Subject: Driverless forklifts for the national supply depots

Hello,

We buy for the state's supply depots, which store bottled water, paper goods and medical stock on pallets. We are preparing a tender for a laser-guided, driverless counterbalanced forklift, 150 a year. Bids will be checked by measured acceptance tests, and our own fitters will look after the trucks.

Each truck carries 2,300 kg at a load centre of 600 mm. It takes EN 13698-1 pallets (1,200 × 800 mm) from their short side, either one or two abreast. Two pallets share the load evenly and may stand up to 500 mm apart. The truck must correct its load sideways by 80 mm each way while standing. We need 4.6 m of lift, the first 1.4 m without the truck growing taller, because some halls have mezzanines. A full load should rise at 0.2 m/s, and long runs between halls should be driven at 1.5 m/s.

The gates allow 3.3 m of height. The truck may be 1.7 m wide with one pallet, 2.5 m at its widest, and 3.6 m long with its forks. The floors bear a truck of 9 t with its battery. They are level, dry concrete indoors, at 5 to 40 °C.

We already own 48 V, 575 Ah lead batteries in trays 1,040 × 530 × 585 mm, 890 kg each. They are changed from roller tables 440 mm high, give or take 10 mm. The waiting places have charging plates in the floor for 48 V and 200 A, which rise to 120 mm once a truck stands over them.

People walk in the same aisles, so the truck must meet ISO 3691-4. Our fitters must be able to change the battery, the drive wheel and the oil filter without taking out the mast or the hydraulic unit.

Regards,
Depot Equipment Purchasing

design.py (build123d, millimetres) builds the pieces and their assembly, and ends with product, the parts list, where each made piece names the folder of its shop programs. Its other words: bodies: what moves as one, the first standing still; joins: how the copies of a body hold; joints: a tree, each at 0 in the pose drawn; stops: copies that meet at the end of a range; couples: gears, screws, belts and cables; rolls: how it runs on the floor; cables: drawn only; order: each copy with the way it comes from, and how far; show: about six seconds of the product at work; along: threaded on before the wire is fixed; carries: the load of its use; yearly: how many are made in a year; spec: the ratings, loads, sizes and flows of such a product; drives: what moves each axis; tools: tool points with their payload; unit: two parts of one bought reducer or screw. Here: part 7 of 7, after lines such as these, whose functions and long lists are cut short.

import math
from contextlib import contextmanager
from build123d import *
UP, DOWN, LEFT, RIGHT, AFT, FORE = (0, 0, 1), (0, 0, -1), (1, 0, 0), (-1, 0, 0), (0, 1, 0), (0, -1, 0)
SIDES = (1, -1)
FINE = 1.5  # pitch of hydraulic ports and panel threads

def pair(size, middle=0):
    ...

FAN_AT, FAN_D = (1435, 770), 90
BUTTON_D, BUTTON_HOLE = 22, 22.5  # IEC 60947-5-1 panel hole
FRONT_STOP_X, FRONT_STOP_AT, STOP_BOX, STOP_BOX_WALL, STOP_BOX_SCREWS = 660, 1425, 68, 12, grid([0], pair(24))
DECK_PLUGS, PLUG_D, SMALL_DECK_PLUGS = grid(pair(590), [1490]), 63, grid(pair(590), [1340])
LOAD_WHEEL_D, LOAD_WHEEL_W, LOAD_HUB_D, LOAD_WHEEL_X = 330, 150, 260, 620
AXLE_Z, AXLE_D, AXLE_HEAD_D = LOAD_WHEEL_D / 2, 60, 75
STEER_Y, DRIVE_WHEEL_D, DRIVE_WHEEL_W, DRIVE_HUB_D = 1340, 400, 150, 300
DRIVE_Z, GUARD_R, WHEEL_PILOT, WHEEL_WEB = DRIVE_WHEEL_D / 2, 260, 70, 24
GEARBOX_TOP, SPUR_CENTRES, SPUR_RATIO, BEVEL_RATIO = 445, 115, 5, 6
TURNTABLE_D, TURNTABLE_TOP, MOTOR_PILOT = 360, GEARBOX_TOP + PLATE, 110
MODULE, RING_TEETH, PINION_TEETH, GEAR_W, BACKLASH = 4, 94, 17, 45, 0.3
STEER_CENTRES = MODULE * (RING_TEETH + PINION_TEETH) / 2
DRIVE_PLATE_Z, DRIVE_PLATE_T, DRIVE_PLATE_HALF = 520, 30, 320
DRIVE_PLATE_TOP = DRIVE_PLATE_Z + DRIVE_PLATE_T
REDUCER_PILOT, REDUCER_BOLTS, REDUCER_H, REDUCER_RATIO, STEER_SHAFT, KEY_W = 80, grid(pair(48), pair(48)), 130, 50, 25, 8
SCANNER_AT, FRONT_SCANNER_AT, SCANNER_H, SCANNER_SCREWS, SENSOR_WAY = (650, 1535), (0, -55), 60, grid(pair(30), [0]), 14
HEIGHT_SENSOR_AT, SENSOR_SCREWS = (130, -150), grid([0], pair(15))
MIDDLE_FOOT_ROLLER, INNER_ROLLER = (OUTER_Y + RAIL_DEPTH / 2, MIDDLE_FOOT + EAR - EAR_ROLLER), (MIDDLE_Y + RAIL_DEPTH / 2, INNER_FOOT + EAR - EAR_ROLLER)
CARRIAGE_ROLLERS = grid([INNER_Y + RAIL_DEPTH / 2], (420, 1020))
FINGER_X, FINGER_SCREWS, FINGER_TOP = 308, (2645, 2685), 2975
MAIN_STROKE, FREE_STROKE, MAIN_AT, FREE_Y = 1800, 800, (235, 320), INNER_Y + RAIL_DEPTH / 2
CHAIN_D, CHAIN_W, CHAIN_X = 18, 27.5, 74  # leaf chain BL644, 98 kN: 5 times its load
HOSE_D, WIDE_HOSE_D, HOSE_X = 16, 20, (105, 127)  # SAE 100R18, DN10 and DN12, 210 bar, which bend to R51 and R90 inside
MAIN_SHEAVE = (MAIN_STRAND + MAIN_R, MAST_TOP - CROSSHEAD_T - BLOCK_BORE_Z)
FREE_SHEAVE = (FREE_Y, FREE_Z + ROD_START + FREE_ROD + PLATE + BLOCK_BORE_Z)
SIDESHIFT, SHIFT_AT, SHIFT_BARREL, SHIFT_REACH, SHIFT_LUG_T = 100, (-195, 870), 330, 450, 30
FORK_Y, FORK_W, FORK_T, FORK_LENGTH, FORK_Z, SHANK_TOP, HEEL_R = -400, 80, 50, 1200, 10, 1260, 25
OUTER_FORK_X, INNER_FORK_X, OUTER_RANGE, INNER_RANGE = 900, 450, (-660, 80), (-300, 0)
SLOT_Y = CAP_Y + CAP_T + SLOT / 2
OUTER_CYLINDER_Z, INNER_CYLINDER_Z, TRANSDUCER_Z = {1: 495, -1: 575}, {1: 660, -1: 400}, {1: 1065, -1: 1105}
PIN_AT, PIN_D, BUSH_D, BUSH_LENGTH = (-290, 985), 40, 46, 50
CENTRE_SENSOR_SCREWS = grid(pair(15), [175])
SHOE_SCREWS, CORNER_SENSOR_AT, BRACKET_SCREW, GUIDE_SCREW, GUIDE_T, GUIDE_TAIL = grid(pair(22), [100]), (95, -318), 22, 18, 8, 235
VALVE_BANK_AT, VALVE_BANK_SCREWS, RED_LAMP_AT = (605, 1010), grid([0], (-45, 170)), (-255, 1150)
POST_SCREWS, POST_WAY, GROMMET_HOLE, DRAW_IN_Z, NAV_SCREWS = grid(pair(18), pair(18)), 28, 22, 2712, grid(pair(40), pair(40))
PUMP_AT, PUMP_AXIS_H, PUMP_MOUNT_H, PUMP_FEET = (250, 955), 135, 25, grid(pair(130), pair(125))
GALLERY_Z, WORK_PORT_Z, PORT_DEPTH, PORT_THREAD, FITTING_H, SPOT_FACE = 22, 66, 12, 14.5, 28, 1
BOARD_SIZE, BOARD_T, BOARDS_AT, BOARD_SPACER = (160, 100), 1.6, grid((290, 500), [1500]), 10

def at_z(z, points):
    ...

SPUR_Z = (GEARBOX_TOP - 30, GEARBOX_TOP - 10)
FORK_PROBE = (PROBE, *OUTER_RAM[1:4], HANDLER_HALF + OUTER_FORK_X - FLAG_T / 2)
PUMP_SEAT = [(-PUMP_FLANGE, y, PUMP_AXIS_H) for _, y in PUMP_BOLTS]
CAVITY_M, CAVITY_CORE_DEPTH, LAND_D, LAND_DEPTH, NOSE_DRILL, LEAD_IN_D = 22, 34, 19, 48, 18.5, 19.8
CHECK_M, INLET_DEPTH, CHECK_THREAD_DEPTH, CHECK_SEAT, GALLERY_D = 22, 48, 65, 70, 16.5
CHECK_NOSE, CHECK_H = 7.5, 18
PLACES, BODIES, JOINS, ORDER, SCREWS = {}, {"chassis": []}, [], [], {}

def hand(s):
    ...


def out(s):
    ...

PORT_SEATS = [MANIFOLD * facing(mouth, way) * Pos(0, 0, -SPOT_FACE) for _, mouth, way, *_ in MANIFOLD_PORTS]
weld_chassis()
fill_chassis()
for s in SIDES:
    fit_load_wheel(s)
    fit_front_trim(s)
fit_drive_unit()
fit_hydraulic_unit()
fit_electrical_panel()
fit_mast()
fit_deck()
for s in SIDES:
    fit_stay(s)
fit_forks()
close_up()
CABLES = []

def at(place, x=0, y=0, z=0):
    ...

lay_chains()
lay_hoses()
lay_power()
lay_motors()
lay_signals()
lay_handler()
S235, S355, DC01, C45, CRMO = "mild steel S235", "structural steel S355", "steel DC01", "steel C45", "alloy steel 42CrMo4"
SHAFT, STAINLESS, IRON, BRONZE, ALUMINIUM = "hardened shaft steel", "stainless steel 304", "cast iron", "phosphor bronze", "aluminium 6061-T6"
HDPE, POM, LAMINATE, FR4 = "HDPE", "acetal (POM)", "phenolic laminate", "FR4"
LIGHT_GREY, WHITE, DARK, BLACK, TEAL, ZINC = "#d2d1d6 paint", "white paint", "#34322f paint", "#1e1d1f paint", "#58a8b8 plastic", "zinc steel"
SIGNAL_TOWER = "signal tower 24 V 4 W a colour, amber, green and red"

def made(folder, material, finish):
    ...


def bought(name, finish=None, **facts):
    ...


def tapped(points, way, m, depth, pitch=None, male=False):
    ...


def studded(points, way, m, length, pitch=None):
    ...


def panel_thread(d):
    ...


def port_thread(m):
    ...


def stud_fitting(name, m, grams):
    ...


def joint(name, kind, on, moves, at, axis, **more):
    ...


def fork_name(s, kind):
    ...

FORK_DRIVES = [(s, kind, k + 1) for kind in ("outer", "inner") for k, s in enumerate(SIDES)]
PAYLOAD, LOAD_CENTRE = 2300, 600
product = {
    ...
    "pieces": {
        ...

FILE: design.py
        "Fork position sensor": bought("linear position sensor 24 V, 740 travel", "aluminium", grams=700, material="aluminium", threads=tapped([(0, 0, 0)], UP, 6, 12)),
        "Fork position rod": bought("linear position sensor 24 V, 740 travel", "chrome", grams=500, material="steel", threads=tapped([(0, 0, FORK_PROBE[-1])], DOWN, 6, 12)),
        "Valve bank": bought("sectional valve bank, five 4/3 solenoid valves 24 V 30 W, 200 bar, with port reliefs and bus node", "aluminium", grams=16000, material="aluminium", threads=tapped(at_z(0, VALVE_BANK_SCREWS), UP, 8, 18)),
        "Warning lamp": bought("red zone warning lamp 24 V 8 W", "red plastic", grams=350, material="PC", threads=studded([(0, 0, 0)], DOWN, 8, 16)),
        "Pallet scanner": bought("pallet laser sensor 24 V 3 W", TEAL, grams=400, material="ABS", threads=tapped(at_z(0, CENTRE_SENSOR_SCREWS), UP, 4, 10)),
        "Pallet camera": bought("3D pallet camera 24 V 6 W", "#e0a050 paint", grams=700, material="aluminium", threads=tapped(at_z(0, CENTRE_SENSOR_SCREWS), UP, 4, 10)),
        "Distance sensor": bought("laser distance sensor 24 V 2 W, 8 m", TEAL, grams=200, material="ABS", threads=tapped(at_z(0, SENSOR_SCREWS), UP, 4, 12)),
        "Height sensor": bought("laser distance sensor 24 V 2 W, 8 m, on its aiming base of 3 degrees each way", TEAL, grams=300, material="aluminium", threads=tapped(at_z(0, SENSOR_SCREWS), UP, 4, 12)),
        "Tank shell": made("tank_shell", DC01, BLACK),
        "Tank wall": made("tank_wall", DC01, BLACK),
        "Tank end": made("tank_end", DC01, BLACK),
        "Tank lid": made("tank_lid", S235, BLACK),
        "Tank boss": made("tank_boss", S235, BLACK),
        "Suction pipe": made("suction_pipe", S235, BLACK),
        "Clean-out cover": made("clean_out_cover", S235, BLACK),
        "Clean-out gasket": bought("cover gasket 200 x 150 x 2, rubber NBR", "black rubber", grams=35, material="rubber NBR"),
        "Drain plug": bought("magnetic screw plug DIN 908 M24 x 1.5 with its sealing ring", "zinc steel", grams=60, material="steel", threads=port_thread(24)),
        "Sight glass": bought("oil sight glass M24 x 1.5 with its sealing ring", "aluminium", grams=25, material="aluminium", threads=port_thread(24)),
        "Return filter": bought("tank-top return filter 60 L/min, 10 micron", "aluminium", grams=1200, material="aluminium"),
        "Breather": bought("filler breather M24 x 1.5", "black plastic", grams=80, material="PA6", threads=studded([(0, 0, 0)], DOWN, 24, 14, FINE)),
        "Pump motor": bought("pump motor 48 V AC 14 kW, 2600 rpm, with encoder", "aluminium", grams=68000, material="aluminium", threads=tapped(PUMP_SEAT, LEFT, 10, 22)),
        "Gear pump": bought("gear pump 19 cm3, SAE A flange, with relief valve set to 170 bar", "aluminium", grams=4500, material="aluminium"),
        "Rubber mount": bought("rubber mount 50 x 25, M10 stud and M10 socket", "black rubber", grams=110, material="steel", threads=studded([(0, 0, 0)], DOWN, 10, 10) + tapped([(0, 0, PUMP_MOUNT_H)], DOWN, 10, 15)),
        "Lift manifold": made("lift_manifold", ALUMINIUM, "aluminium"),
        "Cartridge valve": bought("proportional seat valve, cartridge ISO 7789 22-01, 24 V 20 W, 60 L/min, sealed under its head", "black plastic", grams=450, material="steel", threads=port_thread(CAVITY_M)),
        "Lowering valve": bought("pressure-compensated proportional seat valve, cartridge ISO 7789 22-01, 24 V 20 W, 48 L/min at most, sealed under its head", "black plastic", grams=500, material="steel", threads=port_thread(CAVITY_M)),
        "Manual lowering valve": bought("needle valve with knob, cartridge ISO 7789 22-01, 10 L/min, sealed under its head", "red plastic", grams=180, material="steel", threads=port_thread(CAVITY_M)),
        "Cartridge seal": bought("O-ring 16 x 1.8, rubber NBR 90", "black rubber", grams=0.2, material="rubber NBR"),
        "Check valve": bought("load check valve, screw-in insert M22 x 1.5 with its NBR ring, 60 L/min, 350 bar", "steel", grams=35, material="steel", threads=studded([(0, 0, CHECK_H)], DOWN, CHECK_M, CHECK_H - CHECK_NOSE, FINE)),
        "Inlet fitting": stud_fitting("hose stud fitting", 26, 130),
        "Wide hose fitting": stud_fitting("hose stud fitting", 22, 80),
        "Return fitting": stud_fitting("hose stud fitting", 26, 130),
        "Gallery plug": bought("screw plug DIN 908 M22 x 1.5 with its sealing ring", "zinc steel", grams=50, material="steel", threads=port_thread(22)),
        "Pressure sensor": bought("safety pressure sensor 24 V, 250 bar, two channels, M18 x 1.5 with its sealing ring", "stainless steel", grams=150, material="steel", threads=port_thread(18)),
        "Cooling plate": made("cooling_plate", ALUMINIUM, "aluminium"),
        "Inverter": bought("AC motor inverter 48 V 450 A, CAN, safe torque off", "black plastic", grams=5500, material="aluminium"),
        "Steering inverter": bought("AC steering inverter 48 V 70 A, CAN, safe torque off", "black plastic", grams=1800, material="aluminium"),
        "Converter": bought("DC converter 48 V to 24 V 25 A, fused", "aluminium", grams=1600, material="aluminium"),
        "Safety controller": bought("safety controller 24 V with input modules, two channels", "yellow plastic", grams=1100, material="PC"),
        "Contactor": bought("contactor 48 V 600 A, coil 24 V", "grey plastic", grams=1500, material="PA6"),
        "Branch fuse": bought("fuse 80 V 63 A in its holder", "white plastic", grams=250, material="PA6"),
        "Main fuse": bought("enclosed fuse 80 V 500 A in its sealed holder", "white plastic", grams=350, material="PA6"),
        "Charge fuse": bought("fuse 80 V 200 A in its holder", "white plastic", grams=280, material="PA6"),
        "Vehicle computer": bought("vehicle computer 24 V 30 W with CAN and Ethernet switch", "aluminium", grams=2500, material="aluminium"),
        "Radio": bought("wireless LAN client 24 V 6 W", "blue paint", grams=500, material="aluminium"),
        "Output board": made("output_board", FR4, "green"),
        "Board spacer": bought("hexagon spacer M3 x 10, male and female", "brass", grams=2, material="brass", threads=studded([(0, 0, 0)], DOWN, 3, 6) + tapped([(0, 0, BOARD_SPACER)], DOWN, 3, 7)),
        "Scanner": bought("safety laser scanner 24 V 5 W, 270 degrees", "#d8cc20 paint", grams=800, material="aluminium", threads=tapped(at_z(0, SCANNER_SCREWS), UP, 5, 12)),
        "Navigation scanner": bought("navigation laser scanner 24 V 30 W, 360 degrees, with beacon", LIGHT_GREY, grams=2400, material="aluminium", threads=tapped(at_z(0, NAV_SCREWS), UP, 5, 12)),
        "Beacon": bought("navigation laser scanner 24 V 30 W, 360 degrees, with beacon", "red plastic", grams=100, material="PC"),
        "Spot lamp": bought("blue spot lamp 24 V 8 W", "dark grey paint", grams=400, material="aluminium", threads=tapped([(0, 0, 0)], UP, 8, 14)),
        "Work lamp": bought("twin work lamp 24 V 12 W", "black plastic", grams=500, material="aluminium"),
        "Pendant holder": bought("wall pocket for the hand control pendant", "black plastic", grams=200, material="ABS"),
        "Post box": bought("junction box 200 x 160 x 65 with Ethernet switch 24 V", LIGHT_GREY, grams=900, material="aluminium"),
        "Stop button": bought("emergency stop button 24 V, two channels, 22 mm", "red plastic", grams=70, material="PA6", threads=panel_thread(BUTTON_D)),
        "Green button": bought("lit push button 24 V, green, 22 mm", "green plastic", grams=40, material="PA6", threads=panel_thread(BUTTON_D)),
        "Blue button": bought("lit reset button 24 V, blue, 22 mm", "blue plastic", grams=40, material="PA6", threads=panel_thread(BUTTON_D)),
        "White button": bought("lit push button 24 V, white, 22 mm", "white plastic", grams=40, material="PA6", threads=panel_thread(BUTTON_D)),
        "Key switch": bought("key switch 24 V, 22 mm", "chrome", grams=70, material="zinc", threads=panel_thread(BUTTON_D)),
        "Pendant socket": bought("pendant socket 24 V, 22 mm, with cap", "white plastic", grams=40, material="PA6", threads=panel_thread(BUTTON_D)),
        "Horn": bought("horn 24 V 3 W, 22 mm", "black plastic", grams=120, material="ABS", threads=panel_thread(BUTTON_D)),
        "Antenna": bought("wireless LAN puck antenna, 22 mm", "black plastic", grams=40, material="ABS", threads=panel_thread(BUTTON_D)),
        "Button nut": bought("ring nut M22 x 1.5", "black plastic", grams=4, material="PA6", threads=tapped([(0, 0, 0)], UP, BUTTON_D, 6, FINE)),
        "Fan": bought("filter fan 24 V 4 W, round, 90 mm", "#6a6450 plastic", grams=180, material="ABS", threads=panel_thread(FAN_D)),
        "Speaker": bought("voice alarm speaker 24 V 10 W, round, 90 mm", "white plastic", grams=400, material="ABS", threads=panel_thread(FAN_D)),
        "Fan nut": bought("ring nut M90 x 1.5", "black plastic", grams=12, material="PA6", threads=tapped([(0, 0, 0)], UP, FAN_D, 6, FINE)),
        "Deck plug": bought("blanking plug M63 x 1.5", "grey plastic", grams=40, material="PA6", threads=panel_thread(PLUG_D)),
        "Small deck plug": bought("blanking plug M22 x 1.5", "grey plastic", grams=8, material="PA6", threads=panel_thread(BUTTON_D)),
        "Deck plug nut": bought("ring nut M63 x 1.5", "grey plastic", grams=10, material="PA6", threads=tapped([(0, 0, 0)], UP, PLUG_D, 6, FINE)),
        "Tower foot": bought(SIGNAL_TOWER, "black plastic", grams=150, material="PA6", threads=panel_thread(BUTTON_D)),
        "Tower base": bought(SIGNAL_TOWER, "white plastic", grams=200, material="PC"),
        "Tower amber lamp": bought(SIGNAL_TOWER, "#c8c020 plastic", grams=60, material="PC"),
        "Tower green lamp": bought(SIGNAL_TOWER, "#30b060 plastic", grams=60, material="PC"),
        "Tower red lamp": bought(SIGNAL_TOWER, "red plastic", grams=60, material="PC"),
        "Tower cap": bought(SIGNAL_TOWER, "grey plastic", grams=20, material="PC"),
        "Stop box": bought("stop button enclosure 68 x 68, one 22 mm entry", "#e0d060 plastic", grams=120, material="PC", threads=tapped(at_z(0, STOP_BOX_SCREWS), UP, 4, 10) + tapped([(STOP_BOX / 2, 0, STOP_BOX / 2)], RIGHT, BUTTON_D, STOP_BOX_WALL, FINE)),
        "Display": bought("text display 24 V 3 W, 180 x 50", "#a8c890 plastic", grams=300, material="ABS"),
        "Isolator": bought("battery isolator 48 V 630 A, panel mounted", "#8a2020 plastic", grams=950, material="PA6"),
        "Door latch": bought("captive panel latch with flat handle, M8", "black plastic", grams=60, material="zinc", threads=studded([(0, 0, 0)], DOWN, 8, 14)),
        "Anchor nut": bought("ISO4032 M16"),
        "Anchor lock nut": bought("ISO4035 M16"),
        "Weld nut M4": bought("weld nut DIN 929 M4", "steel", grams=1.3, material="steel", threads=tapped([(0, 0, 0)], UP, 4, 3.5)),
        "Weld nut M5": bought("weld nut DIN 929 M5", "steel", grams=1.8, material="steel", threads=tapped([(0, 0, 0)], UP, 5, 4)),
        "Nut M5": bought("ISO4032 M5"),
        "Lock washer": bought("wedge-lock washer pair M16, 17 x 25.4 x 3.4", "zinc steel", grams=7, material="steel"),
        "Stay nut": bought("ISO4035 M24"),
        # Class 10.9, set with medium threadlocker where no lock nut or lock washer is drawn; the names leave both out
        **{name: bought(standard) for name, standard in SCREWS.items()},
    },
    "bodies": BODIES,
    "joins": JOINS,
    "joints": [
        joint("steering", "hinge", "chassis", "steering", (0, STEER_Y, DRIVE_PLATE_Z), UP, range=[-90, 90]),
        joint("traction", "hinge", "steering", "drive wheel", (0, STEER_Y, DRIVE_Z), LEFT),
        joint("countershaft", "hinge", "steering", "countershaft", (SPUR_CENTRES, STEER_Y, SPUR_Z[0]), UP),
        joint("traction rotor", "hinge", "steering", "traction rotor", (0, STEER_Y, TURNTABLE_TOP), UP),
        joint("steering pinion", "hinge", "chassis", "steering pinion", (-STEER_CENTRES, STEER_Y, DRIVE_PLATE_TOP), UP),
        joint("steering rotor", "hinge", "chassis", "steering rotor", (-STEER_CENTRES, STEER_Y, DRIVE_PLATE_TOP + REDUCER_H), UP),
        joint("encoder pinion", "hinge", "chassis", "encoder pinion", (STEER_CENTRES, STEER_Y, DRIVE_PLATE_TOP), UP),
        *(joint(f"{hand(s)} wheel", "hinge", "chassis", f"{hand(s)} wheel", (s * LOAD_WHEEL_X, 0, AXLE_Z), LEFT) for s in SIDES),
        joint("main lift", "slide", "chassis", "middle stage", (0, *MIDDLE_FOOT_ROLLER), UP, range=[0, MAIN_STROKE], after={"free lift": FREE_STROKE}),
        joint("inner stage", "slide", "middle stage", "inner stage", (0, *INNER_ROLLER), UP, range=[0, MAIN_STROKE]),
        joint("free lift", "slide", "inner stage", "free-lift ram", (0, *FREE_SHEAVE), UP, range=[0, FREE_STROKE]),
        joint("carriage", "slide", "inner stage", "carriage", (0, *CARRIAGE_ROLLERS[0]), UP, range=[0, 2 * FREE_STROKE]),
        *(joint(f"{hand(s)} {name} {kind}", "hinge", on, f"{hand(s)} {name} {kind}", (s * x, *at), LEFT)
          for name, on, at in (("main", "middle stage", MAIN_SHEAVE), ("free-lift", "free-lift ram", FREE_SHEAVE))
          for kind, x in (("sheave", CHAIN_X), ("hose sheave", sum(HOSE_X) / 2)) for s in SIDES),
        joint("sideshift", "slide", "carriage", "handler", (0, *SHIFT_AT), LEFT, range=[-SIDESHIFT, SIDESHIFT]),
        # Each fork has its own cylinder and position sensor; the controller keeps an outer fork from running against its inner one
        *(joint(fork_name(s, "inner"), "slide", "handler", fork_name(s, "inner"), (s * INNER_FORK_X, *PIN_AT), out(s), range=INNER_RANGE) for s in SIDES),
        *(joint(fork_name(s, "outer"), "slide", "handler", fork_name(s, "outer"), (s * OUTER_FORK_X, SLOT_Y, OUTER_CYLINDER_Z[s]), out(s), range=OUTER_RANGE,
                after={fork_name(s, "inner"): INNER_RANGE[0]}) for s in SIDES),
    ],
    "stops": [
        {"joint": "main lift", "at": 0, "between": ["Main piston-1", "Main base-1"]},
        {"joint": "main lift", "at": MAIN_STROKE, "between": ["Main piston-1", "Main gland-1"]},
        {"joint": "free lift", "at": 0, "between": ["Free-lift piston-1", "Free-lift base-1"]},
        {"joint": "free lift", "at": FREE_STROKE, "between": ["Stop tube-1", "Free-lift gland-1"]},
        *({"joint": "sideshift", "at": end, "between": ["Sideshift rod-1", "Sideshift cylinder-1"]} for end in pair(SIDESHIFT)),
        *({"joint": fork_name(s, kind), "at": end, "between": [f"{kind.title()} fork rod-{k}", f"{kind.title()} fork cylinder-{k}"]}
          for s, kind, k in FORK_DRIVES for end in (OUTER_RANGE if kind == "outer" else INNER_RANGE)),
    ],
    "couples": [
        {"follows": "countershaft", "drive": "traction", "ratio": BEVEL_RATIO, "between": ["Gearbox countershaft-1", "Gearbox output-1"], "unit": True},
        {"follows": "traction rotor", "drive": "countershaft", "ratio": -SPUR_RATIO, "between": ["Gearbox pinion-1", "Gearbox countershaft-1"], "unit": True},
        {"follows": "steering pinion", "drive": "steering", "ratio": -RING_TEETH / PINION_TEETH, "between": ["Steering pinion-1", "Slewing gear ring-1"]},
        {"follows": "encoder pinion", "drive": "steering", "ratio": -RING_TEETH / PINION_TEETH, "between": ["Encoder pinion-1", "Slewing gear ring-1"]},
        {"follows": "steering rotor", "drive": "steering pinion", "ratio": REDUCER_RATIO, "between": ["Steering rotor-1", "Steering output-1"], "unit": True},
        # Each is pulled by a pair of leaf chains, listed among the cables; the sheaves, which chains and hoses turn, are left free
        {"follows": "inner stage", "drive": "main lift", "ratio": 1, "cable": True},
        {"follows": "carriage", "drive": "free lift", "ratio": 2, "cable": True},
    ],
    "drives": [
        # 22 Nm (40 at its peak) x 30 x 0.92; 1.6 m/s on the 400 mm wheel, or 5.8 km/h, as the load tyres are rated for 6. The brake gives 2400 Nm, 12% of the laden weight.
        # Full speed is for the drive wheel leading, which braking loads; forks first, the controller keeps to 0.8 m/s
        {"joint": "traction", "by": ["Traction stator-1", "Traction rotor-1"], "rated": 600, "peak": 1100, "speed": 458, "brake": True},
        # 4.8 Nm (8 at its peak) x 276 x 0.75; turning the tyre at a standstill, unladen, asks 820 to 1100
        {"joint": "steering", "by": ["Steering stator-1", "Steering rotor-1"], "rated": 995, "peak": 1660, "speed": 60},
        # 160 bar rated and 170 at the relief valve; the pump's 48 L/min give 250 mm/s at the forks.
        # One valve feeds both lifts: at rated load the free lift rises first, at 105 bar, and the main lift after it, at 140.
        # The pressure sensor stops either lift at 110% of the rated load. Lowering is held to 0.28 m/s, and after a hose burst to 0.47.
        {"joint": "main lift", "by": ["Main barrel-1", "Main rod-1"], "rated": 90000, "peak": 96000, "speed": 140, "brake": True},
        {"joint": "free lift", "by": ["Free-lift barrel-1", "Free-lift rod-1"], "rated": 101000, "peak": 108000, "speed": 125, "brake": True},
        # 63/36, port reliefs at 115 and 170 bar; rated load presses 106 kN on the bronze liners, whose friction asks 13 kN, and 21 when they are dry
        {"joint": "sideshift", "by": ["Sideshift cylinder-1", "Sideshift rod-1"], "rated": 33000, "peak": 35600, "speed": 80, "brake": True},
        # 40/25, port reliefs at 80 and 130 bar, which spare the frame if a fork jams; a loaded fork asks 7 kN
        *({"joint": fork_name(s, kind), "by": [f"{kind.title()} fork cylinder-{k}", f"{kind.title()} fork rod-{k}"], "rated": 9000, "peak": 9900, "speed": 120, "brake": True}
          for s, kind, k in FORK_DRIVES),
    ],
    "tools": [{"on": f"Fork-{k + 1}", "at": (x, FORK_Y - LOAD_CENTRE, FORK_Z + FORK_T), "payload_kg": PAYLOAD / 4}
              for k, x in enumerate(s * x for s in SIDES for x in (INNER_FORK_X, OUTER_FORK_X))],
    "carries": [{"on": [f"Fork-{k}" for k in range(1, 5)], "newtons": round(PAYLOAD * 9.81)}],
    "rolls": {"along": FORE, "wheels": [["traction", "Drive tyre-1"], ["left wheel", "Load tyre-1"], ["right wheel", "Load tyre-2"]], "driven_by": "traction"},
    "cables": CABLES,
    "order": ORDER,
    "show": [
        # It travels with the forks raised 200, where the front scanner sees under the handler; with them down it only creeps into a pallet
        {"move": {"free lift": 100}, "seconds": 0.6},
        {"move": {"traction": 170, **{fork_name(s, kind): (OUTER_RANGE if kind == "outer" else INNER_RANGE)[0] for s, kind, _ in FORK_DRIVES}}, "seconds": 1.5},
        {"move": {"free lift": FREE_STROKE, **{fork_name(s, kind): 0 for s, kind, _ in FORK_DRIVES}}, "seconds": 1.5},
        {"move": {"main lift": 1000, "sideshift": SIDESHIFT}, "seconds": 1.5},
        {"move": {"main lift": 0, "sideshift": 0}, "seconds": 1},
        {"move": {"free lift": 100, "traction": 0, "steering": 45}, "seconds": 1.5},
    ],
    "spec": {"size": [1600 + 1645, 2 * (OUTER_FORK_X + CORNER_SENSOR_AT[0] + 30), FINGER_TOP], "grams": 7500000, "volts": 48,
             "flows": [{"of": "hydraulic oil", "bar": 170, "in": at(PORT_SEATS[6], z=FITTING_H - 2), "out": at(PORT_SEATS[5], z=FITTING_H - 2), "bore": 8}]},  # the manifold's lift gallery
}
